Owners of older marine, industrial and truck diesels need a replacement for the worn-out tachometer in their panel. The engine has a flexible cable drive and often no instrument wiring, so the gauge has to work without electricity. It shows engine speed on a dial and counts running hours in figures, by which the owner plans oil changes. One person fits it in a cramped engine space, by hand and without tools. It then has to run beside a vibrating engine, without oiling, for the life of the engine.

We are a small instrument maker. We have a machine shop, sheet-metal and wire work, a moulding shop, a print room and an assembly room. Regular suppliers do casting, sintering, grinding, heat treatment, plating, rubber, glass, magnets, electronics and catalogue parts.

| Need | Target or limit |
|---|---|
| Panel | existing 80 mm hole, 1 to 8 mm thick |
| Front | covers the hole by at least 3 mm all round; at most 98 mm across, because of neighbouring gauges |
| Depth behind the panel's face | at most 80 mm, without cable |
| Mass | at most 600 g |
| Speed scale | 0 to 3,500 rpm, marked every 250 rpm, over at least 230 degrees |
| Speed error | within 70 rpm, from -20 to +65 °C |
| Hours | true at 1,800 rpm within 1%; shows tenths; holds at least 8,000 h |
| Cable | 5/8-18 UNF nut; 0.104 in (2.64 mm) square tip, up to 16 mm long; turns at engine speed, clockwise seen from the dial; may pull sideways with 50 N |
| Fitting | finger tight, no tools |
| Sealing | spray at the front, dust behind |
| Lubrication | none in service |
| Volume and cost | 3,000 a year; works cost €60; tooling €120,000 |

The designer's answer:

**What the cable has to do**

The cable is the only source of power, and it has two jobs that differ greatly in speed. The pointer must follow up to 3,500 rpm with almost no friction. The hour count must slow the same rotation enormously: 1,800 rpm for an hour is 108,000 turns, so a tenth of an hour is 10,800.

For the pointer I weigh flyweights against magnetic drag. Flyweight force grows with the square of speed, so against a plain spring the first 250 rpm would get 1/196 of the sweep, or 1.2 degrees of 230. Eddy-current drag grows in step with speed and gives even divisions. I choose a magnet spinning in an aluminium cup, held back by a hairspring.

For the hours, spur pairs of at most 10:1 would need five stages. Three single-start worms do it in 20 × 20 × 27 = 10,800, and the count cannot drive them backwards. Four figure drums with tenths would stop at 999.9 h, so there are five.

**Keeping a 0.3 mm gap round a spinning magnet**

The AlNiCo ring magnet is 23 mm across and 4 mm thick. The cup is 0.5 mm aluminium with 0.3 mm of air inside it, and a fixed steel field cup returns the flux 0.5 mm outside it. A fixed rear bearing for the cup's spindle would need an arm reaching into the cup past the spinning magnet. Instead the spindle stands in the nose of the input shaft, in a sintered bush over a 2.5 mm ball, so cup and magnet share one centre. The price is that the bush turns round the spindle and its oil drags the pointer. I therefore specify a thin silicone oil of 20 cSt. I estimate its effect at 15 rpm at -20 °C, still to be tested.

The cup also moves along its axis, which changes the drag. Its skirt and lip reach 3.5 mm behind the magnet, and total end play is held to 0.2 mm, half of it the input shaft's.

The cup's alloy gains roughly 0.2% of resistance per kelvin. Over 45 K that is 9%, or 315 rpm at full scale, 4.5 times the permitted error. A 0.3 mm nickel-iron ring on the magnet shunts less flux as it warms and gives the torque back.

**Spring, stops and scale**

The pointer swings 257 degrees between two stops, and the spring is preloaded by 9 degrees so that the pointer rests firmly at zero. Each 250 rpm takes 19 degrees, except the first, which the preload shortens to 10. Bare ticks would have to be counted, so every 500 rpm has an engraved numeral, 3.4 mm high. It gives hundreds, as 2500 in full would run nearly 2 mm into an hour window. The hairspring is phosphor bronze, 0.1 × 0.8 mm, with six free turns, about 166 mm long. Its torque is E·b·t³/12 × angle / length = 110,000 × 0.0000667 × 4.64 / 166 = 0.2 N mm, at about 150 MPa.

The spring's outer end sits on a lever that sets zero. A wave washer holds it: at 2 N, friction of 0.15 on two faces at 2.4 mm radius gives 1.4 N mm, seven times the spring's torque. The washer's load needs its supplier's confirmation. Span is set by weakening the magnet. Silicone fluid in the front bearing damps the pointer.

**One casting for every centre distance**

Three worm meshes, two counter axles, the cable neck and the pointer stops all depend on one another. Plates and pillars would add up their fits, and the neck would be another piece. At 3,000 a year a zinc die casting pays: its bores are made in one jig, and only the neck goes on the lathe. Pulled sideways by 50 N at mid-thread, the neck's 14 mm relief with its 8 mm bore sees 50 × 8 / 241 = 1.7 MPa, where die-cast zinc bears about 48 in fatigue.

The input shaft is C45 steel, because its lip is spun over the magnet. Its 8 mm journal runs at 1.5 m/s, so a felt wick oils it. The socket is 2.7 mm square and 16 mm deep, with a round mouth over the first 3.5 mm to guide the tip. The two slow shafts are free-cutting steel and their wheels brass. They are greased once.

**Carrying from drum to drum**

The drums stand at 6.5 mm pitch. Once a turn, two carry teeth move an eight-tooth pinion by a quarter turn, and so the next drum's twenty teeth by 36 degrees. Between carries, the pinion's long teeth lie on the smooth rim and lock. One ABS moulding serves as all five drums and one nylon moulding as all five pinions, which spares tooling. The drive wheel is acetal.

Blank drums would show no hours, so the print room rolls figures in white foil onto their rims, 3.2 mm high. They begin 1.2 mm from the rim's edge, because the pinion's long teeth rub the first 1 mm. A point engraved on the dial sets off the tenths.

**Holding on to a panel with one hole**

Front screws would need new holes in the panel. A U-shaped strap behind it, pulled up by two thumb nuts on M4 studs, needs none. Finger tight is about 0.3 N m, or 0.3 / (0.21 × 0.004) = 357 N a nut. Each leg bears 9.5 mm outside its stud. At the eye the strap has 13 mm of width left, 3 mm thick, so the stress is 357 × 9.5 / 19.5 = 174 MPa. S355MC yields at 355.

The case is a steel drawing, 79 mm across. The brass bezel is rolled round its flange and squeezes three chloroprene gaskets by a fifth, to seal the 3 mm glass. A threaded ring could be reopened, but costs a thread on two thin, large parts. I accept that a closed gauge can't be adjusted.

**Making and assembling it**

Draw tools, moulds and one casting die pay at this volume; progressive dies do not. Dial, bridge, strap, zero lever and collet are therefore laser cut. Glass, magnet with compensator, pivot bush, ball, wave washer, clips and fasteners are bought.

The magnet is fixed to the input shaft, the shaft goes into the neck, and a collar is pressed on behind. Cross and upright shafts follow, then the cup with its spindle, then the field cup. The bridge closes the movement, its front bearing pressed to a gauged depth that sets the spindle's play. Drums and pinions go between the cheeks on service pins, which the axles push out. Then come hairspring, dial and pointer, and the movement is calibrated while it is open. Case, gaskets, ring, lens and bezel close it; the strap goes on last.

**Check against the brief**

- Panel: met. The 79 mm case passes the hole, and the strap grips from 0.2 mm up to 8 mm, where the studs still reach 5.5 mm into the nuts.
- Front: met. It is 88.9 mm across and covers the hole by 3.95 mm even when pushed to one side.
- Depth: met. It is 74 mm to the thumb nuts on an 8 mm panel.
- Mass: met, 545 g.
- Scale: met, with 15 ticks over 257 degrees and a numeral at every 500 rpm.
- Speed error: missed at the worst. I estimate that end play alone can make full scale read up to 100 rpm low with both plays at their upper limits. Temperature adds its share, and the compensator's thickness must be confirmed on first samples. Before release both end plays must be set closer, to limits worked out from the shift in reading measured on those samples, with shaft and spindle still turning freely from -20 to +65 °C. The model still has the wider end plays.
- Hours: met. 108,000 turns an hour is exact at 1,800 rpm, and it counts to 9,999.9 in tenths.
- Cable: met for thread, socket, direction and side pull.
- Fitting: met for tools, as the nuts go finger tight, at half the strap's yield load. The 1.2 mm case back beside the studs isn't shown to bear their pull: its bending must be worked out before release, then tested at 357 N each.
- Sealing: to be tested. The back is meant to keep out dust only, yet spray can creep between bezel and panel to reach it. A gasket must be added there; it isn't in the model yet.
- No lubrication, and vibration: to be tested over life on a shaking mount, with the wear of journal, pivot and worms measured.
- Cost: neither works cost nor tooling is costed; both need quotes against €60 and €120,000 before release. The shared mouldings, laser-cut flats, single casting and rolled bezel serve it.

The counter has weak spots that stay open. After 999.9 the top drum may stand about 2.7 degrees (0.4 mm) short, by estimate. That needs 0.1 mm of play in the moulded bores, closer than usual; looser bores make it worse. While all the lower drums show 9, shaking can move the top one forward by up to about 8 degrees. Closer teeth and bores, or a light detent on that drum, must be worked out to cure both.

design.py (build123d, millimetres) builds the pieces and their assembly, and ends with product, the parts list, where each made piece names the folder of its shop programs. Its other words: bodies: what moves as one, the first standing still; joins: how the copies of a body hold; joints: a tree, each at 0 in the pose drawn; flexible: thin and springy; stops: copies that meet at the end of a range; couples: gears, screws, belts and cables; followers: pushed along until they touch; springs: their two ends; order: each copy with the way it comes from, and how far; show: about six seconds of the product at work; stands: false if it is held, hung or bolted down; mounted: what a wall, door or bench holds; pushed: stays until it is moved on; yearly: how many are made in a year; spec: the ratings, loads, sizes and flows of such a product.

FILE: design.py
"""Cable-driven eddy-current tachometer, 0 to 3,500 rpm, with a five-drum hourmeter."""

from math import acos, asin, atan, cos, degrees, pi, radians, sin, tan

from build123d import *


# Gauge coordinates: X right, Y up, Z toward the reader; levels (_z) count from the inside of the case back.

# Fits and standard sizes
press, fine_press, run, moulded_play, end_play, edge = 0.03, 0.02, 0.04, 0.1, 0.1, 0.2
clear_m2, clear_m25, clear_m3, clear_m4 = 2.4, 2.9, 3.2, 4.5  # the close M3 holes centre the field cup
lock_t = 0.5  # DIN 137 washers

# Bezel and lens
bezel_d, step_d, lip_d, opening_d = 88.9, 82.6, 72.4, 70.6
bezel_t, crest_h, rolled_d = 0.5, 2.4, 84.6
lens_d, lens_t, squeeze = 79.5, 3, 0.2  # the gaskets are drawn free, and give about a fifth
front_gasket_bore, front_gasket_t, gasket_skirt = 71, 1.5, 2
rear_gasket_bore, rear_gasket_d, rear_gasket_t = 75, 86, 1.5  # one on each side of the spacer ring
ring_bore, ring_t, ring_gap = 72.8, 0.5, 1

# Case and clamp, for an 80 mm hole in a panel of 1 to 8 mm; the thumb nuts go finger tight (0.3 N m, 350 N each)
case_d, case_t, case_lean, flange_d, flange_z = 79, 1.2, 0.15, 87.2, 54
clamp_t, clamp_w, clamp_span, clamp_gap = 3, 18, 81, 0.2
clamp_eye, clamp_hole, clamp_corner, leg_l, leg_w = 35, 22, 1.5, 41, 10
stud_d, stud_l, stud_x = 4, 18, 32.5
ring_z = flange_z + rear_gasket_t * (1 - squeeze)
lens_z = ring_z + ring_t + rear_gasket_t * (1 - squeeze)
clamp_h = flange_z - bezel_t - clamp_gap + clamp_t

# Dial
scale_r, scale_w, engraving = 32.5, 0.7, 0.3
tick_r, long_tick, short_tick = 32.8, (6.3, 0.9), (5, 0.5)
numeral_r, numeral_h, unit_y, point_d = 22.8, 3, -14, 1  # numerals give hundreds of rpm, and the point sets off the tenths of an hour
swing, division, divisions = 257, 19, 14  # a division is 250 rpm; the spring's preload shortens the first, and the others are even
window_w, window_h, dial_screw_x = 4.3, 5.2, 11.4
dial_d, dial_t, dial_z, dial_hole = 74.5, 1, 47.5, 5
zero_angle, preload = 90 + swing / 2, divisions * division - swing
ticks = [(zero_angle - max(k * division - preload, 0), short_tick if k % 2 else long_tick) for k in range(divisions + 1)]

# Pointer
blade_l, blade_root, blade_tip, tail_l, tail_w = 29.7, 1.9, 1.1, 11, 3.1
boss_d, boss_rise, tip_d = 9, 0.4, 0.8
pointer_z, blade_t, boss_t = 54.4, 1.2, 3.3  # the thick tail and the cup's tab balance the blade
pipe_d, pipe_l = 3, 4  # its knurled brass bush
tip_l, tip_taper, tip_grip = 5.5, 1 / 50, 0.01  # bush and spindle lock on one DIN 9 taper, within 0.5 of this level
pipe_radii = [(tip_d + pipe_l * tip_taper) / 2, tip_d / 2]
tip_radii = [(tip_d + tip_grip + (pointer_z - blade_t - z) * tip_taper) / 2 for z in (dial_z, dial_z + tip_l)]

# Worm train: 20 x 20 x 27 x 10 = 108,000 turns for one hour at 1,800 rpm
module, backlash, wheel_teeth, drive_teeth = 0.6, 0.1, 20, 27
worm_d, worm_l, groove_root, core_d = 6.8, 6, 0.5, 5
wheel_w, wheel_reach, wheel_hub_d, wheel_bore = 3, 3, 5.5, 3  # pressed onto knurled seats
cross_z, cross_d, upright_x, upright_z, upright_d = 10, 4, 22.5, 3.5, 2.5
lead, lead_angle, worm_od = pi * module, degrees(atan(module / worm_d)), worm_d + 2 * module
cross_y = -(worm_d + module * wheel_teeth) / 2

# Counter
drums, drum_pitch, drum_y = 5, 6.5, 11.5
drum_z, drum_play, pinion_play = 37.5, 0.04, 0.1  # the frame's cheeks leave the stack 0.35 of play
drum_axle_d, pinion_axle_d, axle_end, clip_gap = 3, 2, 2, 0.4  # the axles slide in by hand
drum_clip, pinion_clip, clip_play = (1.9, 4.5, 0.5), (1.5, 4, 0.4), 0.05  # DIN 6799: groove, outside, thickness
carry_module, carry_backlash, drum_teeth, pinion_teeth = 0.8, 0.1, 20, 8
band_w, gear_w, carry_w, notch_w = 4.3, 1, 1, 1.5  # a drum's rim, teeth, carry teeth and notch
carry_span, notch_gap, notch_depth = 3.3, 1.5, 1.6  # straight flanks finish a carry early, so that slack doesn't add up
carry_lead = 1.5  # degrees by which the carry teeth run ahead of the drum's own teeth
lock_w, drive_w = 2, 4.5  # the drive wheel's rim, with room for its gate between pinion and worm, and its teeth
drum_d, drum_hub_d, rim_bore, web_t = 17.15, 5.6, 12, 1.6  # the rim just clears the pinion's long teeth
pinion_angle, pinion_hub_d, pinion_hub_l = -54, 4, 6
pinion_off = carry_module * (drum_teeth + pinion_teeth) / 2
drum_turn = pinion_angle - 360 / drum_teeth - carry_lead  # every drum shows 0
figure_h, figure_sink = 2.8, 0.08  # white foil, rolled hot into the rim beside the pinion's track
band_xs = [(k - drums // 2) * drum_pitch - band_w / 2 for k in range(drums, -1, -1)]  # left edges, drive wheel first
pinion_way = Vector(0, 1, 0).rotate(Axis.X, pinion_angle)
_, pinion_y, pinion_z = Vector(0, drum_y, drum_z) + pinion_way * pinion_off

# Input shaft and magnet, which drags with 1 N mm or more at 3,500 rpm and is weakened until the pointer reads true
socket_af, socket_l = 2.7, 16  # for the SAE J678 0.104 in square cable tip, up to 16 long
mouth_d, mouth_l, pilot_d, pilot_l = 4.2, 3.5, 2.9, 22  # a round mouth guides the tip; the pilot runs on as room for chips
journal_d, shoulder_d, shoulder_t, collar_bore, collar_l = 8, 10, 1, 7, 3
shaft_play = 0.1  # end play, within 0.05, with the collar pressed home against the journal's shoulder
magnet_d, magnet_bore, magnet_t, magnet_z, air_gap = 23, 6, 4, 20, 0.3
shunt_d, shunt_t = 20, 0.3  # temperature compensator, for -20 to +65 C
peen_d, peen_bore, peen_h = 6.8, 5.3, 0.3  # a thin lip, spun outward, spares the brittle magnet
bush_d, bush_l, bush_seat_l, ball_d, nose_drill = 3, 2, 2.5, 2.5, 2.9  # oil round the ball feeds the porous pivot bush
nose_z = magnet_z + magnet_t + shunt_t
spindle_z = nose_z - bush_l - end_play
ball_seat_z = spindle_z - ball_d / 2 * (1 + 1 / sin(radians(118 / 2)))  # the ball lies in the drill's point

# Spindle, drag cup and field cup
spindle_d, front_pivot_d, pivot_d, spindle_play = 1.5, 1.2, 1, 0.2  # the end play includes the input shaft's; more would shift the reading
cup_z, cup_h, cup_t, cup_lip_d, tab_r, tab_w = 16.5, 9.8, 0.5, 27.4, 16.2, 3  # the skirt reaches well past the magnet
hub_d, hub_l, hub_seat, hub_head, hub_head_t = 5, 2.5, 3, 4, 0.5
field_z, field_h, field_t, field_bore = 19, 8.8, 0.8, 25.6
field_flange, field_hole, ear_w = 31, 7, 9

# Bridge, zero lever and hairspring
bridge_z, bridge_t, bridge_w, bridge_y, pillar_d = 41.5, 2, 14, 3, 4.5  # cut away above bridge_y for the drums
peg_d, peg_l, peg_play = 1.5, 1.5, 0.06  # two pegs, cast on the frame, locate the bridge
bearing_flange, bearing_t, bearing_relief, bearing_land = 6.5, 0.5, 1.8, 1.2
collet_d, collet_l, collet_z, collet_back, slit = 3.5, 1, 45.5, 0.8, 0.4
lever_t, lever_w, lever_l, lever_eye = 0.5, 6, 11, 3.3
wave_bore, wave_d, wave_t, wave_h, wave_gap = 3.4, 6.2, 0.1, 1.1, 0.7  # a light spring washer, drawn free, and the room it is squeezed into
hook_w, hook_h, solder_gap, lance_x, lance_l, lance_w = 2, 3.5, 0.1, 7.6, 5, 0.8
hair_t, hair_w, hair_pitch, hair_turns = 0.1, 0.8, 0.8, 6  # 0.2 N mm and 150 MPa at full scale
lever_z, hair_z = bridge_z + bridge_t, collet_z + collet_l / 2
land_z = lever_t + wave_gap + bearing_t - bearing_land
hair_radii = [(collet_d + hair_t + k * hair_pitch) / 2 for k in range(2 * hair_turns + 1)]
hook_r, hook_bend = hair_radii[-1] + hair_t / 2, (lever_t + solder_gap + hair_t) / 2
lever_swing = 2 * degrees(acos((lever_w + pillar_d) / 2 / dial_screw_x))  # from pillar to pillar
lever_range = [preload - 1 - lever_swing, preload - 1]  # it stops before the spring goes slack
lever_angle = lever_range[1] - 90 - lever_swing / 2

# Frame
thread_d, thread_pitch, thread_l, thread_lead_in = 15.875, 25.4 / 18, 10, 1  # 5/8-18 UNF for the SAE J678 cable nut
neck_d, neck_l, relief_d, relief_l, recess_d, recess_l = 17, 6, 14, 3, 11, 4
floor_r, floor_w, floor_t, rib_t, taper, stock = 36.5, 51, 2.5, 2, 1, 0.4
thrust_d, thrust_z = 11, 3.5
tower_xs, tower_d, tower_tap, tower_drill = (-21, 32.5), 5, 7, 8.5  # carry the bridge
tower_core = 1.8, 1.3, 13  # radii and depth of the hollow in each foot
cheek_xs, cheek_ys = (-17.5, 27.5), (9, 20)  # carry the counter
lug_xs, lug_t, lug_w = (4.7, 13.5), 3, 7  # carry the cross shaft
post_y, post_d, stop_r = 21, 6, 15.5  # carry the field cup; the ends of the upper post's ribs stop the tab
wick_d, wick_l, wick_z, wick_squeeze, plug_l = 3, 3, -3.3, 0.4, 1.8  # felt that oils the journal
neck_z = -neck_l - relief_l - thread_l
collar_z = neck_z + recess_l - shaft_play - collar_l
stop_angle = 180 - swing / 2 - degrees(asin((tab_w + rib_t) / 2 / stop_r))
axle_x, clip_x = sum(cheek_xs) / 2, (cheek_xs[1] - cheek_xs[0] + rib_t) / 2 + clip_gap
pegs = [((x + cheek) / 2, cheek_ys[0] / 2) for x, cheek in zip(tower_xs, cheek_xs)]

# Turned pieces: the level of one end, then (diameter, level that it reaches) for each step
input_steps = [collar_z, (collar_bore + press, collar_z + collar_l), (journal_d - run, thrust_z),
               (shoulder_d, thrust_z + shoulder_t), (core_d, cross_z - worm_l / 2), (worm_od, cross_z + worm_l / 2),
               (core_d, magnet_z - shoulder_t), (shoulder_d, magnet_z), (magnet_bore - run, nose_z)]
cross_steps = [-wheel_w / 2, (wheel_bore + press, wheel_reach), (cross_d - run, lug_xs[1] + lug_t / 2 + 3 * end_play),
               (core_d, upright_x - worm_l / 2), (worm_od, upright_x + worm_l / 2)]
upright_steps = [upright_z, (upright_d - run, cross_z - wheel_reach), (wheel_bore + press, cross_z + wheel_w / 2),
                 (worm_od, drum_z - worm_l), (core_d, drum_z - worm_l / 2), (worm_od, drum_z + worm_l / 2),
                 (core_d, bridge_z - 2 * end_play), (upright_d - run, lever_z + edge)]
spindle_steps = [spindle_z, (pivot_d - run, cup_z + cup_h - cup_t - hub_head_t), (spindle_d + fine_press, lever_z + land_z - spindle_play),
                 (front_pivot_d - run, collet_z), (pivot_d + fine_press, dial_z)]
tip_edge = (pivot_d + fine_press) / 2 - tip_radii[0]
neck_steps = [neck_z, (thread_d, neck_z + thread_l), (relief_d, -neck_l)]
hub_steps = [-cup_t - hub_head_t, (hub_head, -cup_t), (hub_seat, 0), (hub_d, hub_l)]
bearing_steps = [-bridge_t, (bush_d + press, lever_t + wave_gap), (bearing_flange, lever_t + wave_gap + bearing_t)]
pillar_steps = [-bridge_t, (bush_d + press, 0), (pillar_d, dial_z - lever_z)]
pipe_steps = [-pipe_l, (pipe_d, 0)]
collar_steps = [0, (shoulder_d, collar_l)]
plug_steps = [0, (wick_d + press, plug_l)]

# Drawn pieces: the front face from the middle outward, as (radius, height, corner radius)
rim_h = lens_z - flange_z + bezel_t
lip_h = rim_h + lens_t + front_gasket_t * (1 - squeeze)
ring_h = ring_z - dial_z - dial_t - ring_gap
cup_r, field_r = magnet_d / 2 + air_gap + cup_t, field_bore / 2 + field_t
bezel_form = [(opening_d / 2, lip_h), (lip_d / 2, lip_h, 1), (step_d / 2, lip_h + crest_h, 1.3), (step_d / 2, rim_h, 0.8),
              (bezel_d / 2, rim_h, 1.6), (bezel_d / 2, -case_t - bezel_t, 1), (rolled_d / 2, -case_t - bezel_t)]
ring_form = [(opening_d / 2, ring_t - ring_h), (ring_bore / 2, ring_t - ring_h, 1), (ring_bore / 2, ring_t, 1.5), (flange_d / 2, ring_t)]
case_form = [(0, 0), (case_d / 2 - case_t - case_lean, 0, 2.5), (case_d / 2 - case_t, flange_z, 2.5), (flange_d / 2, flange_z)]
cup_form = [(hub_seat / 2, cup_h), (cup_r, cup_h, 1.5), (cup_r, cup_t, 1), (tab_r, cup_t)]
field_form = [(field_hole / 2, field_h), (field_r, field_h, 2.8), (field_r, field_t, 1.6), (post_y + ear_w, field_t)]

# Holes as (diameter, x, y), and the axles' as (diameter, y, z)
axle_holes = [(drum_axle_d, drum_y, drum_z), (pinion_axle_d, pinion_y, pinion_z)]
post_holes = [(clear_m3, 0, post_y), (clear_m3, 0, -post_y)]
case_holes = [(neck_d + 1, 0, 0), (stud_d, stud_x, 0), (stud_d, -stud_x, 0), *post_holes]
bridge_seats = [(bush_d, -dial_screw_x, 0), (bush_d, 0, 0), (bush_d, dial_screw_x, 0), (upright_d, upright_x, 0),
                *((peg_d, *peg) for peg in pegs)]

ON = (Align.CENTER, Align.CENTER, Align.MIN)
UNDER = (Align.CENTER, Align.CENTER, Align.MAX)
OUTWARD = (Align.MIN, Align.CENTER)
INWARD = (Align.MAX, Align.CENTER)


def polar(r, angle):
    return r * cos(radians(angle)), r * sin(radians(angle))


def contour(steps, first=edge, last=edge):
    """The (radius, level) corners of a turned piece, with a chamfer at each end."""
    z, points = steps[0], []
    for d, to in steps[1:]:
        points += [(d / 2, z), (d / 2, to)]
        z = to
    (r0, z0), (r1, z1) = points[0], points[-1]
    return list(dict.fromkeys([(r0 - first, z0), (r0, z0 + first), *points[1:-1], (r1, z1 - last), (r1 - last, z1)]))


def turned(steps, bore=0, first=edge, last=edge):
    with BuildPart() as body:
        with BuildSketch(Plane.XZ):
            Polygon((bore / 2, steps[0]), *contour(steps, first, last), (bore / 2, steps[-1][1]), align=None)
        revolve()
    return body.part


def wall(form, thickness):
    """The section of a sheet whose metal lies to the right of the form."""
    with BuildSketch() as section:
        with BuildLine():
            FilletPolyline([p[:2] for p in form], radius=[p[2] for p in form[1:-1]])
            offset(amount=thickness, side=Side.RIGHT)
        make_face()
    return section.sketch


def drawn(form, thickness):
    with BuildPart() as shell:
        with BuildSketch(Plane.XZ):
            add(wall(form, thickness))
        revolve()
    return shell.part


def washer(bore, outside, thickness):
    with BuildPart() as disc:
        Cylinder(outside / 2, thickness, align=ON)
        Hole(bore / 2)
    return disc.part


# Strokes of each sign, through the points A, B, C ... of a grid three wide, read from its top left
strokes = dict(zip("0123456789rpmx ", ("ACIGA", "BH", "ACFDGI", "ACIG DF", "ADF CI", "CADFIG", "CAGIFD", "ACI", "ACIGA DF", "FDACIG",
                                       "GDF", "JDFIG", "GDFI EH", "DI FG", "")))


def lettering(text, h):
    """Signs of straight strokes, h high between the strokes' middles, centred on the origin."""
    pen = h / 7
    with BuildSketch() as signs:
        for k, sign in enumerate(text):
            middle = (k - (len(text) - 1) / 2) * 0.85 * h
            for line in strokes[sign].split():
                points = [Vector(middle + (n % 3 - 1) * h / 4, (1 - n // 3) * h / 2, 0) for n in map("ABCDEFGHIJ".index, line)]
                for a, b in zip(points, points[1:]):
                    way = b - a
                    with Locations(((a.X + b.X) / 2, (a.Y + b.Y) / 2)):
                        Rectangle(way.length + pen, pen, rotation=degrees(atan(way.Y / way.X)) if way.X else 90)
    return signs.sketch


def tooth_gap(m, teeth, thinning):
    """The space between two 20 degree involute teeth, centred on +X."""
    pitch = m * teeth / 2
    base, root, top = pitch * cos(radians(20)), pitch - 1.25 * m, pitch + 1.1 * m
    roll = lambda r: tan(acos(base / r)) - acos(base / r)
    half = lambda r: degrees((pi * m / 2 + thinning) / 2 / pitch - roll(pitch) + roll(r))
    flank = [polar(r, half(r)) for r in (base + (top - base) * (k / 4) ** 2 for k in range(5))]
    with BuildSketch() as gap:
        with BuildLine():
            Polyline((root, 0), (root, root * tan(radians(half(base)))), flank[0])
            Spline(flank)
            Line(flank[-1], (top + m, 0))
            mirror(about=Plane.XZ)
        make_face()
        fillet(gap.vertices().group_by(Axis.X)[0], 0.3 * m)
    return gap.sketch


def gear(m, teeth, thinning=backlash):
    """A gear's outline, with a gap on +X."""
    with BuildSketch() as outline:
        Circle(m * (teeth + 2) / 2)
        with PolarLocations(0, teeth):
            add(tooth_gap(m, teeth, thinning), mode=Mode.SUBTRACT)
    return outline.sketch


def worm_shaft(steps, middle, last=edge):
    """A shaft with a single right-hand worm, whose groove faces +X at its middle."""
    root, depth = worm_d / 2 - 1.25 * module, 2.35 * module
    mouth = groove_root / 2 + depth * tan(radians(20))
    with BuildPart() as groove:
        with BuildLine():
            Helix(lead, lead, root)
        with BuildSketch(Plane.XZ):
            Polygon((root, -groove_root / 2), (root + depth, -mouth), (root + depth, mouth), (root, groove_root / 2), align=None)
        sweep(is_frenet=True)
    with BuildPart() as shaft:
        add(turned(steps, last=last), rotation=(0, 0, 45))
        for k in range(-2, 2):
            with Locations((0, 0, middle + k * lead)):
                add(groove.part, mode=Mode.SUBTRACT)
    return shaft.part


def counter_wheel(rim_w, teeth, teeth_w, hub_end):
    """A smooth rim from Z = 0, with a ring of teeth above it, and two carry teeth and their notch below."""
    middle = (rim_w + teeth_w) / 2
    with BuildPart() as wheel:
        with BuildSketch(Plane.XY.offset(-carry_w)):
            Circle(drum_d / 2)
        extrude(amount=carry_w + rim_w, taper=-0.6)
        with BuildSketch():
            Circle(drum_d)
            Rectangle(drum_d, carry_span, align=OUTWARD, mode=Mode.SUBTRACT)
        extrude(amount=-carry_w, mode=Mode.SUBTRACT)
        with BuildSketch(Plane.XY.offset(notch_w)):
            with Locations((drum_d / 2, 0)):
                SlotOverall(2 * notch_depth, notch_gap)
        extrude(amount=-notch_w - carry_w, mode=Mode.SUBTRACT)
        with BuildSketch(Plane.XY.offset(rim_w)):
            add(teeth)
        extrude(amount=teeth_w)
        for side in (1, -1):
            with BuildSketch(Plane((0, 0, middle + side * web_t / 2), z_dir=(0, 0, side))):
                Circle(rim_bore / 2)
            extrude(amount=drum_pitch, taper=-taper, mode=Mode.SUBTRACT)
        for side, end in ((1, hub_end), (-1, band_w + gear_w + drum_play - drum_pitch)):
            with BuildSketch(Plane((0, 0, middle), z_dir=(0, 0, side))):
                Circle(drum_hub_d / 2)
            extrude(amount=abs(end - middle), taper=taper)
        web = wheel.faces().filter_by(Plane.XY).filter_by_position(Axis.Z, middle - 0.6 * web_t, middle + 0.6 * web_t)
        fillet(web.edges(), 0.5)
        Hole((drum_axle_d - run + moulded_play) / 2)
    return wheel.part


def axle(d, clip):
    """A ground rod, with a groove for an E-clip outside each cheek."""
    groove_d, _, clip_t = clip
    with BuildPart() as rod:
        Cylinder((d - run) / 2, 2 * (clip_x + axle_end))
        chamfer(rod.edges().filter_by(GeomType.CIRCLE), 2 * edge)
        with Locations((0, 0, clip_x), Pos(0, 0, -clip_x) * Rot(180, 0, 0)):
            add(washer(groove_d, d, clip_t + clip_play), mode=Mode.SUBTRACT)
    return rod.part


def make_bezel():
    """Lip, inward cone, step and rounded rim, which is rolled behind the case flange."""
    return drawn(bezel_form, bezel_t)


def make_spacer_ring():
    """It carries the lens and hides the dial's edge."""
    return drawn(ring_form, ring_t)


def make_front_gasket():
    """Its skirt centres the lens and keeps it off the bezel."""
    with BuildPart() as gasket:
        with Locations((0, 0, front_gasket_t)):
            Cylinder(step_d / 2 - bezel_t, front_gasket_t + gasket_skirt, align=UNDER)
        Cylinder(lens_d / 2, gasket_skirt, align=UNDER, mode=Mode.SUBTRACT)
        Hole(front_gasket_bore / 2)
    return gasket.part


def make_rear_gasket():
    return washer(rear_gasket_bore, rear_gasket_d, rear_gasket_t)


def make_lens():
    with BuildPart() as lens:
        Cylinder(lens_d / 2, lens_t, align=ON)
    return lens.part


def make_case():
    with BuildPart() as case:
        add(drawn(case_form, case_t))
        for d, x, y in case_holes:
            with Locations((x, y)):
                Hole(d / 2)
    return case.part


def clamp_half(reach):
    """Half the strap: wide where the nuts bend it, and narrow along the leg."""
    with BuildSketch() as half:
        Rectangle(reach - leg_l, clamp_w, align=OUTWARD)
        Rectangle(reach, leg_w, align=OUTWARD)
        fillet(half.vertices().filter_by_position(Axis.X, 1, reach + 1), clamp_corner)
    return half.sketch


def make_clamp():
    with BuildPart() as clamp:
        with BuildSketch(Plane.XZ):
            x = clamp_span / 2
            add(wall([(-x, clamp_h), (-x, clamp_t, clamp_t), (x, clamp_t, clamp_t), (x, clamp_h)], clamp_t))
        extrude(amount=clamp_w / 2, both=True)
        with BuildSketch(Plane.ZY):
            add(clamp_half(clamp_h))
        extrude(amount=clamp_span, both=True, mode=Mode.INTERSECT)
        Cylinder(clamp_eye / 2, clamp_t, align=ON)
        Hole(clamp_hole / 2)
        with GridLocations(2 * stud_x, 0, 2, 1):
            Hole(clear_m4 / 2)
    return clamp.part


def make_dial():
    with BuildPart() as dial:
        with BuildSketch():
            Circle(dial_d / 2)
            with Locations((0, drum_y)), GridLocations(drum_pitch, 0, drums, 1):
                RectangleRounded(window_w, window_h, 0.3, mode=Mode.SUBTRACT)
        extrude(amount=dial_t)
        Hole(dial_hole / 2)
        with GridLocations(2 * dial_screw_x, 0, 2, 1):
            Hole(clear_m2 / 2)
        with BuildSketch(Plane.XY.offset(dial_t)):
            SlotArc(Edge.make_three_point_arc(*(polar(scale_r, zero_angle - k * swing / 2) for k in range(3))), scale_w)
            for angle, size in ticks:
                with PolarLocations(tick_r, 1, angle):
                    Rectangle(*size, align=INWARD)
            for k, (angle, _) in enumerate(ticks[::2]):
                with Locations(polar(numeral_r, angle)):
                    add(lettering(str(5 * k), numeral_h))
            with Locations((0, unit_y)):
                add(lettering("rpm x100", numeral_h))
            with Locations(((drums / 2 - 1) * drum_pitch, drum_y - (window_h - point_d) / 2)):
                Circle(point_d / 2)
        extrude(amount=-engraving, mode=Mode.SUBTRACT)
    return dial.part

def make_pointer():
    with BuildPart() as pointer:
        with BuildSketch() as outline:
            Circle(boss_d / 2)
            Rectangle(tail_l, tail_w, align=INWARD)
            Polygon((0, -blade_root / 2), (blade_l, -blade_tip / 2), (blade_l, blade_tip / 2), (0, blade_root / 2), align=None)
            fillet(outline.vertices().sort_by_distance((0, 0, 0))[:4], 1.5)
            fillet(outline.vertices().sort_by_distance((0, 0, 0))[-4:], 0.4)
        extrude(amount=-boss_t)
        draft(pointer.faces().filter_by_position(Axis.Z, -boss_t + 0.1, -0.1), Plane.XY.reverse(), taper)
        Cylinder(boss_d / 2, boss_rise, align=ON)
        fillet(pointer.edges().group_by(Axis.Z)[-1], 0.3)
        with BuildSketch(Plane.XY.offset(-blade_t)):
            with Locations((boss_d / 2 - 1, 0)):
                Rectangle(blade_l, boss_d, align=OUTWARD)
        extrude(amount=-boss_t, mode=Mode.SUBTRACT)
        with Locations(Plane((0, 0, -boss_t), z_dir=(0, 0, -1))):
            CounterBoreHole(tip_d / 2, pipe_d / 2, boss_t - blade_t)
    return pointer.part


def make_pointer_bush():
    with BuildPart() as bush:
        add(turned(pipe_steps, last=0))
        Cone(*pipe_radii, pipe_l, align=UNDER, mode=Mode.SUBTRACT)
    return bush.part

def frame_casting():
    """The frame as it leaves the die, with stock on the neck."""
    with BuildPart() as casting:
        with BuildSketch() as floor:
            Circle(floor_r)
            with Locations((-floor_w / 2, 0)):
                RectangleRounded(2 * floor_r, floor_w, 6, align=OUTWARD, mode=Mode.INTERSECT)
        extrude(amount=floor_t)
        fillet(casting.edges().group_by(Axis.Z)[0], 1)
        deck = Plane.XY.offset(floor_t)
        foot = lambda size, top: size + 2 * (top - floor_t) * tan(radians(taper))
        cheeks = [([(x, 0), *((cheek, y) for y in cheek_ys)], (x, 0), tower_d, bridge_z) for x, cheek in zip(tower_xs, cheek_xs)]
        stops = ([polar(stop_r, 90 + stop_angle), (0, post_y), polar(stop_r, 90 - stop_angle)], (0, post_y), post_d, field_z)
        for line, centre, d, top in (*cheeks, stops):
            with BuildSketch(deck) as rib:
                with BuildLine():
                    FilletPolyline(line, radius=3)
                    offset(amount=foot(rib_t, top) / 2)
                make_face()
                with Locations(centre):
                    Circle(foot(d, top) / 2)
                fillet(rib.vertices().filter_by(lambda v: (Vector(v) - centre).length < d), 1)
            extrude(amount=top - floor_t)
        for x, y, d, top in ((0, -post_y, post_d, field_z), (upright_x, 0, post_d, cross_z - wheel_reach - end_play), (0, 0, thrust_d, thrust_z)):
            with Locations((x, y, floor_t)):
                Cylinder(foot(d, top) / 2, top - floor_t, align=ON)
        with BuildSketch(deck):
            top = cross_z + lug_w / 2
            with Locations([(x, cross_y) for x in lug_xs]):
                RectangleRounded(foot(lug_t, top), foot(lug_w, top), 1)
        extrude(amount=top - floor_t)
        draft(casting.faces().filter_by(lambda f: f.center().Z > floor_t and abs(f.normal_at().Z) < 0.5), deck, taper)
        roots = casting.faces().filter_by(Plane.XY).filter_by_position(Axis.Z, floor_t - 0.01, floor_t + 0.01)[0].inner_wires()
        fillet(roots.edges(), 0.4)
        for level, d, end in ((0, neck_d, -neck_l), (-neck_l, thread_d + 2 * stock, neck_z)):
            with BuildSketch(Plane((0, 0, level), z_dir=(0, 0, -1))):
                Circle(d / 2)
            extrude(amount=level - end, taper=taper)
        fillet(casting.faces().filter_by_position(Axis.Z, -0.01, 0.01)[0].inner_wires().edges(), 0.4)
        with Locations([(x, 0) for x in tower_xs]):
            Cone(*tower_core, align=ON, mode=Mode.SUBTRACT)
        with BuildSketch(Plane.XY.offset(bridge_z)):
            with Locations(pegs):
                Circle((peg_d - peg_play) / 2)
        extrude(amount=peg_l, taper=taper)
        fillet(casting.edges().group_by(Axis.Z)[-1], 0.4)
    return casting.part


def make_frame():
    with BuildPart() as frame:
        add(frame_casting())
        split(bisect_by=Plane.XY.offset(-neck_l))
        add(turned(neck_steps, first=thread_lead_in, last=0))
        with Locations(Plane((0, 0, neck_z), z_dir=(0, 0, -1))):
            CounterBoreHole(journal_d / 2, recess_d / 2, recess_l)
        with GridLocations(0, 2 * post_y, 1, 2):
            Hole(3 / 2)  # M3 from both ends
        with Locations([(x, 0, bridge_z) for x in tower_xs]):
            CounterBoreHole(2.05 / 2, 2.5 / 2, tower_tap, tower_drill)  # M2.5
        with Locations((upright_x, 0)):
            Hole(upright_d / 2)
        with Locations(Plane((0, cross_y, cross_z), z_dir=(1, 0, 0))):
            Hole(cross_d / 2)
        for d, y, z in axle_holes:
            with Locations(Plane((axle_x, y, z), z_dir=(1, 0, 0))):
                Hole(d / 2)
        with BuildSketch(Plane((0, 0, wick_z), z_dir=(0, 1, 0))):
            Circle(wick_d / 2)
        extrude(amount=neck_d, mode=Mode.SUBTRACT)
    return frame.part


def input_shaft(rim_d, rim_l):
    """The shaft with a lip on its nose, which is peened over magnet and compensator."""
    with BuildPart() as shaft:
        add(worm_shaft(input_steps, cross_z, last=0))
        with Locations((0, 0, nose_z)):
            add(washer(peen_bore, rim_d, rim_l))
        with BuildSketch(Plane.XZ):
            seat, throat, point = nose_z - bush_seat_l, collar_z + mouth_l, collar_z + pilot_l
            Polygon((0, ball_seat_z), (nose_drill / 2, ball_seat_z + 0.3 * nose_drill), (nose_drill / 2, seat), (bush_d / 2, seat),
                    (bush_d / 2, nose_z), (0, nose_z), align=None)
            Polygon((0, collar_z), (mouth_d / 2, collar_z), (mouth_d / 2, throat), (pilot_d / 2, throat + 0.3 * (mouth_d - pilot_d)),
                    (pilot_d / 2, point - 0.3 * pilot_d), (0, point), align=None)
        revolve(mode=Mode.SUBTRACT)
        with BuildSketch(Plane.XY.offset(collar_z)):
            Rectangle(socket_af, socket_af)
        extrude(amount=socket_l, mode=Mode.SUBTRACT)
    return shaft.part


def make_input_shaft():
    return input_shaft(peen_d, peen_h)


def make_cross_shaft():
    return worm_shaft(cross_steps, upright_x)


def make_upright_shaft():
    return worm_shaft(upright_steps, drum_z)


def make_worm_wheel():
    twist = degrees(wheel_w * tan(radians(lead_angle)) / (module * wheel_teeth / 2))
    with BuildPart() as wheel:
        side = Pos(0, 0, -wheel_w / 2) * Rot(0, 0, -twist / 2) * gear(module, wheel_teeth).face()
        add(Solid.extrude_linear_with_rotation(side, (0, 0, 0), (0, 0, wheel_w), twist))
        Cylinder(wheel_hub_d / 2, wheel_reach, align=UNDER)
        Hole(wheel_bore / 2)
    return wheel.part


def make_drum():
    teeth = gear(carry_module, drum_teeth, carry_backlash / 2).rotate(Axis.Z, carry_lead)
    figures = [lettering(str(n), figure_h) for n in range(10)]
    with BuildPart() as foil:
        for n, figure in enumerate(figures):
            angle = 90 - drum_turn + 36 * n  # the front of the drum moves up, so the next figure stands below
            with BuildSketch(Plane((*polar(drum_d / 2 + edge, angle), band_w / 2), x_dir=(0, 0, 1), z_dir=(*polar(1, angle), 0))):
                add(figure)
            extrude(amount=-3 * edge)
        Cylinder(drum_d / 2 - figure_sink, 2 * drum_pitch, mode=Mode.SUBTRACT)
    with BuildPart() as drum:
        add(counter_wheel(band_w, teeth, gear_w, band_w + gear_w))
        add(foil.part.solids(), mode=Mode.SUBTRACT)
    return drum.part


def make_drive_wheel():
    return counter_wheel(lock_w, gear(module, drive_teeth), drive_w, cheek_xs[1] - rib_t / 2 - 2 * end_play - band_xs[0])


def make_pinion():
    """Eight teeth lie between two rims; every other one runs on over the lower drum's rim, which locks it."""
    with BuildPart() as pinion:
        with BuildSketch(Plane.XY.offset(band_w - drum_pitch + pinion_play)):
            add(gear(carry_module, pinion_teeth, carry_backlash / 2), rotation=180 / pinion_teeth)
        extrude(amount=drum_pitch - band_w + carry_w - pinion_play)
        with BuildSketch(Plane.XY.offset(-pinion_play)):
            with PolarLocations(0, pinion_teeth // 2):
                Polygon((0, 0), polar(pinion_off, -180 / pinion_teeth), polar(pinion_off, 180 / pinion_teeth), align=None)
            Circle(pinion_hub_d / 2, mode=Mode.SUBTRACT)
        extrude(amount=notch_w, mode=Mode.SUBTRACT)
        Cylinder(pinion_hub_d / 2, pinion_hub_l)
        Hole((pinion_axle_d - run + moulded_play) / 2)
    return pinion.part


def make_drum_axle():
    return axle(drum_axle_d, drum_clip)


def make_pinion_axle():
    return axle(pinion_axle_d, pinion_clip)


def make_collar():
    """Its faced end, at Z = 0, is chamfered to seat on the journal's shoulder."""
    with BuildPart() as collar:
        add(turned(collar_steps, collar_bore))
        chamfer(collar.faces().sort_by(Axis.Z)[0].inner_wires().edges(), edge)
    return collar.part


def make_wick():
    with BuildPart() as wick:
        Cylinder(wick_d / 2, wick_l, align=ON)
    return wick.part


def make_plug():
    return turned(plug_steps)


def make_magnet():
    return washer(magnet_bore, magnet_d, magnet_t)


def make_compensator():
    return washer(magnet_bore, shunt_d, shunt_t)


def make_pivot_bush():
    return turned([-bush_l, (bush_d + fine_press, 0)], pivot_d)


def make_spindle():
    with BuildPart() as spindle:
        add(turned(spindle_steps, first=0.1, last=tip_edge))
        with Locations((0, 0, dial_z)):
            Cone(*tip_radii, tip_l, align=ON)
    return spindle.part


def make_cup_hub():
    return turned(hub_steps, spindle_d, last=0)


def make_drag_cup():
    """Eddy currents pull it after the magnet; the tab on its lip meets the stops."""
    with BuildPart() as cup:
        add(drawn(cup_form, cup_t))
        with BuildSketch() as outline:
            Circle(cup_lip_d / 2)
            Rectangle(tab_r + 1, tab_w, align=INWARD)
            fillet(outline.vertices().group_by(Axis.X)[1], cup_t)
        extrude(amount=cup_h, mode=Mode.INTERSECT)
    return cup.part


def make_field_cup():
    """It stands still round the drag cup and returns the magnet's flux."""
    with BuildPart() as cup:
        add(drawn(field_form, field_t))
        with BuildSketch() as outline:
            Circle(field_flange / 2)
            SlotCenterToCenter(2 * post_y, ear_w, rotation=90)
            fillet(outline.vertices().filter_by(lambda v: ear_w < abs(v.Y) < field_flange / 2), 3)
        extrude(amount=field_h, mode=Mode.INTERSECT)
        for d, x, y in post_holes:
            with Locations((x, y)):
                Hole(d / 2)
    return cup.part


def make_bridge():
    with BuildPart() as bridge:
        with BuildSketch() as outline:
            with Locations((sum(tower_xs) / 2, 0)):
                Rectangle(tower_xs[1] - tower_xs[0] + tower_d + 2, bridge_w)
            with Locations((axle_x, bridge_y + bridge_w / 2)):
                Rectangle(cheek_xs[1] - cheek_xs[0] - rib_t / 2, bridge_w, mode=Mode.SUBTRACT)
            fillet(outline.vertices(), 1)
        extrude(amount=bridge_t)
        for d, x, y in bridge_seats + [(clear_m25, x, 0) for x in tower_xs]:
            with Locations((x, y)):
                Hole(d / 2)
    return bridge.part


def make_front_bearing():
    """Only a short land guides the spindle; a drop of silicone fluid in it damps the pointer."""
    with BuildPart() as bearing:
        add(turned(bearing_steps, front_pivot_d, last=0))
        with Locations((0, 0, land_z)):
            Cylinder(bearing_relief / 2, land_z + bridge_t, align=UNDER, mode=Mode.SUBTRACT)
    return bearing.part


def make_dial_pillar():
    return turned(pillar_steps, 2, last=0)  # M2


def lever_outline(tongue_end):
    """The lever in the flat, with a tongue lanced out of its arm."""
    with BuildSketch() as outline:
        SlotCenterPoint((lever_l / 2, 0), (0, 0), lever_w)
        Circle(lever_eye / 2, mode=Mode.SUBTRACT)
        with Locations((lance_x, 0)), GridLocations(0, hook_w + lance_w, 1, 2):
            SlotCenterToCenter(lance_l, lance_w, mode=Mode.SUBTRACT)
        with Locations((tongue_end, 0)):
            Rectangle(lance_x + (lance_l + lance_w) / 2 - tongue_end, hook_w + lance_w, align=OUTWARD, mode=Mode.SUBTRACT)
    return outline.sketch


def make_zero_lever():
    with BuildPart() as lever:
        extrude(lever_outline(hook_r - lever_t), amount=lever_t)
        with BuildSketch(Plane.XZ):
            add(wall([(lever_w / 2, lever_t), (hook_r, lever_t, lever_t), (hook_r, hook_h)], lever_t))
        extrude(amount=hook_w / 2, both=True)
    return lever.part


def make_wave_washer():
    """One wave: its crest presses on the zero lever, and its ends bear under the front bearing's flange."""
    rise = wave_h - wave_t
    bow_r = (wave_d**2 / 4 + rise**2) / (2 * rise)
    with BuildPart() as spring:
        Cylinder(wave_d / 2, 3 * wave_h)
        Hole(wave_bore / 2)
        for z, mode in ((bow_r, Mode.INTERSECT), (bow_r + wave_t, Mode.SUBTRACT)):
            with Locations((0, 0, z)):
                Cylinder(bow_r, 2 * wave_d, rotation=(90, 0, 0), mode=mode)
    return spring.part


def make_collet():
    """It is slit past its bore, and springs onto the spindle under a finger's force."""
    with BuildPart() as collet:
        add(washer(pivot_d, collet_d, collet_l))
        with BuildSketch():
            with Locations((0, collet_back)):
                SlotOverall(collet_d, slit, rotation=90)
        extrude(amount=collet_l, mode=Mode.SUBTRACT)
    return collet.part


def make_hairspring():
    """Half turns of growing radius: the first is soldered round the collet, and the tail round the lever's tongue."""
    with BuildPart() as spring:
        with BuildSketch():
            with BuildLine():
                for side in (-hair_t / 2, hair_t / 2):
                    for k, r in enumerate(hair_radii):
                        coil = CenterArc((-(k % 2) * hair_pitch / 2, 0), r + side, 180 * (k + 1) % 360, 180)
                    tail = PolarLine(coil @ 1, hook_w / 2, 90)
                    hook = JernArc(tail @ 1, tail % 1, hook_bend - side, -180)
                    end = PolarLine(hook @ 1, hook_w, -90)
                PolarLine(end @ 1, hair_t, 0)
                PolarLine((-collet_d / 2, 0), hair_t, 180)
            make_face()
        extrude(amount=hair_w / 2, both=True)
    return spring.part


def make_screw(d, length, head_d, head_h):
    """ISO 7045 pan head with a cross recess."""
    with BuildPart() as screw:
        Cylinder(head_d / 2, head_h, align=ON)
        fillet(screw.edges().sort_by(Axis.Z)[-1], 0.55 * head_h)
        Cylinder(d / 2, length, align=UNDER)
        for plane in (Plane.XZ, Plane.YZ):
            with BuildSketch(plane):
                Polygon((-0.55 * d, head_h), (-0.2 * d, 0.3 * head_h), (0.2 * d, 0.3 * head_h), (0.55 * d, head_h), align=None)
            extrude(amount=d / 8, both=True, mode=Mode.SUBTRACT)
    return screw.part


def make_stud():
    return turned([0, (stud_d, stud_l)], first=0, last=0.45)


def make_nut():
    """DIN 466 knurled thumb nut."""
    return turned([0, (8, 5.2), (16, 9.2)], stud_d, first=0, last=0)


def make_clip(groove_d, outside, thickness):
    """DIN 6799 E-clip, open toward -X."""
    with BuildPart() as clip:
        with BuildSketch():
            Circle(outside / 2)
            Circle(groove_d / 2, mode=Mode.SUBTRACT)
            Rectangle(outside, 0.85 * groove_d, align=INWARD, mode=Mode.SUBTRACT)
        extrude(amount=thickness)
    return clip.part


def make_thrust_ball():
    with BuildPart() as ball:
        Sphere(ball_d / 2)
    return ball.part


GAUGE = Pos(0, 0, bezel_d / 2) * Rot(90, 0, 0)
FRONT, BACK, RIGHT, LEFT, UP = [0, -1, 0], [0, 1, 0], [1, 0, 0], [-1, 0, 0], [0, 0, 1]


def at(x, y, z):
    return [x, -z, y + bezel_d / 2]


def level(z, x=0, y=0, turn=0, flip=False):
    """Places a piece with its axis along the gauge's."""
    return GAUGE * Pos(x, y, z) * Rot(180 * flip, 0, turn)


def across(x, y, z, turn=0):
    """Places a piece with its axis to the right; at turn = 0 its own +X points up."""
    return GAUGE * Pos(x, y, z) * Plane.YZ.location * Rot(0, 0, turn)


if __name__ == "__main__":
    drum, pinion, wheel, pillar, stud, nut = make_drum(), make_pinion(), make_worm_wheel(), make_dial_pillar(), make_stud(), make_nut()
    m2, m25, m3, lock = make_screw(2, 4, 4, 1.6), make_screw(2.5, 8, 5, 2.1), make_screw(3, 8, 5.6, 2.4), washer(4.3, 9, lock_t)
    wick_y = (journal_d - run - wick_squeeze) / 2
    grooves = [Rot(flip, 0, 0) * Pos(0, 0, clip_x) for flip in (0, 180)]
    assembly = Compound(children=[
        level(0) * make_frame(),  # Frame-1
        level(0, turn=-90) * make_input_shaft(),  # Input shaft-1
        level(magnet_z) * make_magnet(),  # Magnet-1
        level(magnet_z + magnet_t) * make_compensator(),  # Compensator-1
        level(spindle_z - ball_d / 2) * make_thrust_ball(),  # Thrust ball-1
        level(nose_z) * make_pivot_bush(),  # Pivot bush-1
        level(collar_z + collar_l, flip=True) * make_collar(),  # Collar-1
        level(wick_z, y=wick_y) * Rot(-90, 0, 0) * make_wick(),  # Wick-1
        level(wick_z, y=wick_y + wick_l - wick_squeeze / 2) * Rot(-90, 0, 0) * make_plug(),  # Plug-1
        across(0, cross_y, cross_z) * make_cross_shaft(),  # Cross shaft-1
        across(0, cross_y, cross_z, 180 / wheel_teeth) * Rot(180, 0, 0) * wheel,  # Worm wheel-1
        level(0, upright_x, turn=90) * make_upright_shaft(),  # Upright shaft-1
        level(cross_z, upright_x, turn=180 / wheel_teeth) * wheel,  # Worm wheel-2
        level(0) * make_spindle(),  # Spindle-1
        level(cup_z + cup_h) * make_cup_hub(),  # Cup hub-1
        level(cup_z, turn=zero_angle) * make_drag_cup(),  # Drag cup-1
        level(field_z) * make_field_cup(),  # Field cup-1
        *[level(field_z + field_t, x, y) * m3 for _, x, y in post_holes],  # Field cup screw
        across(band_xs[0], drum_y, drum_z, -2 * 360 / drive_teeth) * make_drive_wheel(),  # Drive wheel-1
        *[across(x, drum_y, drum_z, drum_turn) * drum for x in band_xs[1:]],  # Drum
        across(axle_x, drum_y, drum_z) * make_drum_axle(),  # Drum axle-1
        *[across(axle_x, drum_y, drum_z) * groove * make_clip(*drum_clip) for groove in grooves],  # Drum axle clip
        *[across(x, pinion_y, pinion_z, pinion_angle) * pinion for x in band_xs[:-1]],  # Pinion
        across(axle_x, pinion_y, pinion_z) * make_pinion_axle(),  # Pinion axle-1
        *[across(axle_x, pinion_y, pinion_z) * groove * make_clip(*pinion_clip) for groove in grooves],  # Pinion axle clip
        level(bridge_z) * make_bridge(),  # Bridge-1
        *[level(lever_z, x) * m25 for x in tower_xs],  # Bridge screw
        level(lever_z, turn=lever_angle) * make_zero_lever(),  # Zero lever-1

        level(lever_z + lever_t + (wave_gap - wave_h) / 2) * make_wave_washer(),  # Wave washer-1
        level(lever_z) * make_front_bearing(),  # Front bearing-1
        level(collet_z, turn=lever_angle) * make_collet(),  # Collet-1
        level(hair_z, turn=lever_angle) * make_hairspring(),  # Hairspring-1
        *[level(lever_z, side * dial_screw_x) * pillar for side in (-1, 1)],  # Dial pillar
        level(dial_z) * make_dial(),  # Dial-1
        *[level(dial_z + dial_t, side * dial_screw_x, turn=45) * m2 for side in (-1, 1)],  # Dial screw
        level(pointer_z, turn=zero_angle) * make_pointer(),  # Pointer-1
        level(pointer_z - blade_t) * make_pointer_bush(),  # Pointer bush-1
        level(0) * make_case(),  # Case-1
        *[level(0, side * stud_x, flip=True) * stud for side in (-1, 1)],  # Stud
        *[level(-case_t, x, y, flip=True) * m3 for _, x, y in post_holes],  # Movement screw
        level(ring_z) * make_spacer_ring(),  # Spacer ring-1
        *[level(z - rear_gasket_t * squeeze / 2) * make_rear_gasket() for z in (flange_z, ring_z + ring_t)],  # Rear gasket
        level(lens_z) * make_lens(),  # Lens-1
        level(lens_z + lens_t - front_gasket_t * squeeze / 2) * make_front_gasket(),  # Front gasket-1
        level(flange_z) * make_bezel(),  # Bezel-1

        level(-case_t - clamp_t) * make_clamp(),  # Clamp-1
        *[level(-case_t - clamp_t, side * stud_x, flip=True) * lock for side in (-1, 1)],  # Lock washer
        *[level(-case_t - clamp_t - lock_t, side * stud_x, flip=True) * nut for side in (-1, 1)],  # Nut
    ])


def made(name, material, finish, **more):
    return {name: {"folder": name.lower().replace(" ", "_"), "material": material, "finish": finish, **more}}


def hinge(name, point, axis, **more):
    return {"name": name, "type": "hinge", "on": "frame", "moves": name, "at": at(*point), "axis": axis, **more}


def put(name, way, travel, count=1):
    return {"put": [name] if name[0] == "@" else [f"{name}-{k + 1}" for k in range(count)], "from": way, "travel": travel}


DIGITS = range(1, drums + 1)
product = {
    "name": "Mechanical tachometer with hourmeter",
    "yearly": 3000,
    "pieces": {
        **made("Bezel", "brass C260", "chrome", set=True),
        **made("Front gasket", "rubber CR", "black rubber"),
        **made("Rear gasket", "rubber CR", "black rubber"),
        **made("Spacer ring", "steel DC01", "black paint"),
        **made("Case", "steel DC01", "zinc steel"),
        **made("Clamp", "structural steel S355", "zinc steel"),  # S355MC, the cold-forming grade, which bears its tight bends
        **made("Dial", "aluminium 5052-H32", "black anodised"),
        **made("Pointer", "ASA", "white plastic"),
        **made("Pointer bush", "brass C360", "brass"),
        **made("Frame", "zinc", "zinc"),
        **made("Input shaft", "steel C45", "steel", set=True),
        **made("Collar", "brass C360", "brass"),
        **made("Wick", "felt", "white felt"),
        **made("Plug", "brass C360", "brass"),
        **made("Spindle", "tool steel O1", "steel"),
        **made("Cup hub", "brass C260", "brass", set=True),
        **made("Drag cup", "aluminium 3003-H14", "aluminium"),
        **made("Field cup", "steel DC01", "zinc steel"),
        **made("Bridge", "galvanised steel DX51D", "zinc steel"),
        **made("Front bearing", "brass C360", "brass"),
        **made("Dial pillar", "brass C360", "brass"),
        **made("Zero lever", "brass C260", "brass"),
        **made("Collet", "brass C260", "brass"),
        **made("Hairspring", "phosphor bronze", "bronze", flexible=True),
        **made("Cross shaft", "free-cutting steel 11SMnPb30", "steel"),
        **made("Upright shaft", "free-cutting steel 11SMnPb30", "steel"),
        **made("Worm wheel", "brass C360", "brass"),
        **made("Drive wheel", "acetal (POM)", "black plastic"),
        **made("Drum", "ABS", "black plastic"),
        **made("Pinion", "PA6", "#e8dcae plastic"),
        **made("Drum axle", "stainless steel 303", "stainless steel"),
        **made("Pinion axle", "stainless steel 303", "stainless steel"),
        "Lens": {"bought": "glass disc 79.5 x 3", "finish": "clear", "material": "glass", "grams": 37},
        "Magnet": {"bought": "AlNiCo 2 ring magnet 23 x 6 x 4, ground, four poles on its rim",
                   "finish": "dark grey steel", "material": "AlNiCo", "grams": 11},
        "Compensator": {"bought": "temperature compensating shunt 20 x 6 x 0.3, 30% nickel-iron, supplied with the magnet",
                        "finish": "steel", "material": "nickel-iron FeNi30", "grams": 0.7},
        "Pivot bush": {"bought": "ISO 2795 sintered bronze bush 1 x 3 x 2, impregnated with 20 cSt silicone instrument oil",
                       "finish": "bronze", "material": "sintered bronze", "grams": 0.1},
        "Drum axle clip": {"bought": "DIN6799 1.9"},
        "Pinion axle clip": {"bought": "DIN6799 1.5"},
        "Thrust ball": {"bought": "BALL 2.5"},
        "Wave washer": {"bought": "single-wave spring washer 3.4 x 6.2 x 0.1, free height 1.1", "flexible": True,
                        "finish": "stainless steel", "material": "stainless spring steel 301", "grams": 0.02},
        "Dial screw": {"bought": "ISO7045 M2x4 with locking patch", "finish": "blackened steel"},
        "Bridge screw": {"bought": "ISO7045 M2.5x8 with locking patch"},
        "Field cup screw": {"bought": "ISO7045 M3x8 with locking patch"},
        "Movement screw": {"bought": "ISO7045 M3x8 with locking patch"},
        "Stud": {"bought": "STUD M4x18"},
        "Lock washer": {"bought": "DIN137 M4"},
        "Nut": {"bought": "DIN466 M4"},
    },
    "bodies": {
        "frame": ["Frame-1"],
        "input": ["Input shaft-1", "Magnet-1", "Compensator-1", "Thrust ball-1", "Pivot bush-1", "Collar-1"],
        "pointer": ["Spindle-1", "Cup hub-1", "Drag cup-1", "Collet-1", "Pointer-1", "Pointer bush-1",
                    "Hairspring-1"],  # only its inner end turns with the spindle; its tail stays on the zero lever
        "zero": ["Zero lever-1"],
        "cross": ["Cross shaft-1", "Worm wheel-1"],
        "upright": ["Upright shaft-1", "Worm wheel-2"],
        "drive wheel": ["Drive wheel-1"],
        **{f"pinion {k}": [f"Pinion-{k}"] for k in DIGITS},
        **{f"drum {k}": [f"Drum-{k}"] for k in DIGITS},
    },
    "joins": [
        ["Input shaft-1", "Compensator-1", "stake"], ["Cup hub-1", "Drag cup-1", "stake"],
        ["Input shaft-1", "Magnet-1", "stake"],  # the peened lip clamps it through the compensator
        ["Pivot bush-1", "Input shaft-1", "press"], ["Collar-1", "Input shaft-1", "press"], ["Plug-1", "Frame-1", "press"],
        ["Worm wheel-1", "Cross shaft-1", "press"], ["Worm wheel-2", "Upright shaft-1", "press"], ["Cup hub-1", "Spindle-1", "press"],
        ["Collet-1", "Spindle-1", "press"],  # it grips by its own spring
        ["Hairspring-1", "Collet-1", "solder"], ["Hairspring-1", "Zero lever-1", "solder"],  # soft solder at both ends
        ["Pointer-1", "Pointer bush-1", "overmould"], ["Pointer bush-1", "Spindle-1", "press"], ["Bezel-1", "Case-1", "crimp"],
        ["Front bearing-1", "Bridge-1", "press"], ["Dial pillar-1", "Bridge-1", "press"], ["Dial pillar-2", "Bridge-1", "press"],
        ["Stud-1", "Case-1", "press"], ["Stud-2", "Case-1", "press"],  # clinched by their heads
    ],
    "joints": [
        hinge("input", (0, 0, 0), BACK),
        hinge("pointer", (0, 0, lever_z), BACK, range=[0, swing], holds_by="load"),  # eddy currents turn it in step with the input's speed
        hinge("zero", (0, 0, lever_z), BACK, range=lever_range, holds_by=["Wave washer-1", "Zero lever-1"]),
        hinge("cross", (lug_xs[0], cross_y, cross_z), RIGHT),
        hinge("upright", (upright_x, 0, cross_z), BACK),
        hinge("drive wheel", (upright_x, drum_y, drum_z), LEFT),
        *[hinge(f"pinion {k}", (band_xs[k - 1], pinion_y, pinion_z), RIGHT) for k in DIGITS],
        *[hinge(f"drum {k}", (band_xs[k], drum_y, drum_z), LEFT) for k in DIGITS],
    ],
    "stops": [
        *[{"joint": "pointer", "at": end, "between": ["Drag cup-1", "Frame-1"]} for end in (0, swing)],
        {"joint": "zero", "at": lever_range[1], "between": ["Zero lever-1", "Dial pillar-1"]},
        {"joint": "zero", "at": lever_range[0], "between": ["Zero lever-1", "Dial pillar-2"]},
    ],
    "couples": [
        {"follows": "cross", "drive": "input", "ratio": 1 / wheel_teeth, "between": ["Worm wheel-1", "Input shaft-1"]},
        {"follows": "upright", "drive": "cross", "ratio": 1 / wheel_teeth, "between": ["Worm wheel-2", "Cross shaft-1"]},
        {"follows": "drive wheel", "drive": "upright", "ratio": 1 / drive_teeth, "between": ["Drive wheel-1", "Upright shaft-1"]},
        *[{"follows": f"drum {k}", "drive": f"pinion {k}", "ratio": pinion_teeth / drum_teeth, "between": [f"Drum-{k}", f"Pinion-{k}"]} for k in DIGITS],
    ],
    "followers": [{"joint": f"pinion {k}", "between": [f"Pinion-{k}", f"Drum-{k - 1}" if k > 1 else "Drive wheel-1"], "pushed": True} for k in DIGITS],
    "springs": [{"copy": "Hairspring-1", "from": ["zero", at(*polar(hook_r, lever_angle), hair_z)],
                 "to": ["pointer", at(*polar(-collet_d / 2, lever_angle), hair_z)]}],
    "order": [
        {"put": ["Frame-1"]},
        {"group": "rotor", "steps": [{"put": ["Input shaft-1"]}, put("Magnet", FRONT, 10), put("Compensator", FRONT, 10),
                                     put("Thrust ball", FRONT, 10),  # its pocket is filled with the bush's oil, which stays thin in frost
                                     put("Pivot bush", FRONT, 10)]},  # pressed flush on a mandrel, which sizes its bore
        put("@rotor", FRONT, 65), put("Collar", BACK, 10),  # a fork behind the worm takes the press
        put("Wick", UP, 30), put("Plug", UP, 30),  # journal and wick are soaked with ISO VG 68 synthetic oil
        put("Cross shaft", RIGHT, 45),  # all three worms and the slow journals get NLGI 1 synthetic grease
        {"put": ["Worm wheel-1"], "path": [[-12, 0, 0], [0, 0, -30]]},
        {"group": "upright", "steps": [{"put": ["Upright shaft-1"]}, {"put": ["Worm wheel-2"], "from": BACK, "travel": 12}]},
        put("@upright", FRONT, 45),
        {"group": "cup", "steps": [{"put": ["Cup hub-1"]}, put("Drag cup", BACK, 10), put("Spindle", FRONT, 10)]},
        put("@cup", FRONT, 30), put("Field cup", FRONT, 40), put("Field cup screw", FRONT, 45, 2),
        {"group": "bridge", "steps": [{"put": ["Bridge-1"]}, put("Dial pillar", FRONT, 10, 2), put("Zero lever", FRONT, 10),
                                      put("Wave washer", FRONT, 10), put("Front bearing", FRONT, 10)]},  # an anvil, gauged from the spindle's shoulder, sets the end play within 0.02
        put("@bridge", FRONT, 15), put("Bridge screw", FRONT, 20, 2),  # the spindle is held at both ends before the counter goes in
        # wheels and pinions are strung at zero on two short service pins, which the axles push out
        put("Drive wheel", UP, 30), *[{"put": [f"Drum-{k}"], "from": UP, "travel": 30} for k in DIGITS], put("Drum axle", LEFT, 60),
        *[{"put": [f"Pinion-{k}"], "path": [[0, -2 * pinion_way.Z, 2 * pinion_way.Y], [0, 0, 20]]} for k in DIGITS], put("Pinion axle", LEFT, 60),
        put("Drum axle clip", UP, 15, 2), put("Pinion axle clip", UP, 15, 2),
        {"group": "spring", "steps": [{"put": ["Collet-1"]}, put("Hairspring", FRONT, 5)]},
        put("@spring", FRONT, 10),  # after a drop of 30,000 cSt silicone fluid in the front bearing; the tail is soldered in place
        put("Dial", FRONT, 10), put("Dial screw", FRONT, 10, 2),
        {"group": "hand", "steps": [{"put": ["Pointer bush-1"]}, put("Pointer", FRONT, 5)]},  # they leave the mould as one
        put("@hand", FRONT, 10),  # magnet and zero lever are set now, while the movement is open
        {"group": "case", "steps": [{"put": ["Case-1"]}, put("Stud", FRONT, 70, 2)]},
        put("@case", BACK, 75), put("Movement screw", BACK, 30, 2),
        put("Rear gasket", FRONT, 10), put("Spacer ring", FRONT, 10), {"put": ["Rear gasket-2"], "from": FRONT, "travel": 10},
        put("Lens", FRONT, 10), put("Front gasket", FRONT, 10), put("Bezel", FRONT, 15),
        put("Clamp", BACK, 75), put("Lock washer", BACK, 20, 2), put("Nut", BACK, 20, 2),  # as packed, with no panel
    ],
    "show": [
        {"move": {"input": 150 * 360, "pointer": 50}, "seconds": 1},
        {"move": {"input": 750 * 360, "pointer": swing}, "seconds": 2},
        {"move": {"input": 1300 * 360, "pointer": 130}, "seconds": 1.5},
        {"move": {"input": 1500 * 360, "pointer": 0}, "seconds": 1.5},
    ],
    "stands": False,
    "mounted": ["Bezel-1", "Case-1"],
    "spec": {"size": [bezel_d, None, bezel_d], "grams": 545, "mates": [["Frame-1", "5/8-18"]], "loads": [
        {"on": "Frame-1", "newtons": 50, "way": [0, 0, -1], "at": at(0, 0, neck_z + thread_l / 2)},  # the cable hangs on the neck
        *[{"on": "Clamp-1", "newtons": 350, "way": BACK, "at": at(side * (clamp_span + clamp_t) / 2, 0, clamp_h - clamp_t - case_t)}
          for side in (-1, 1)],  # the panel pushes back on each leg
    ]},
}
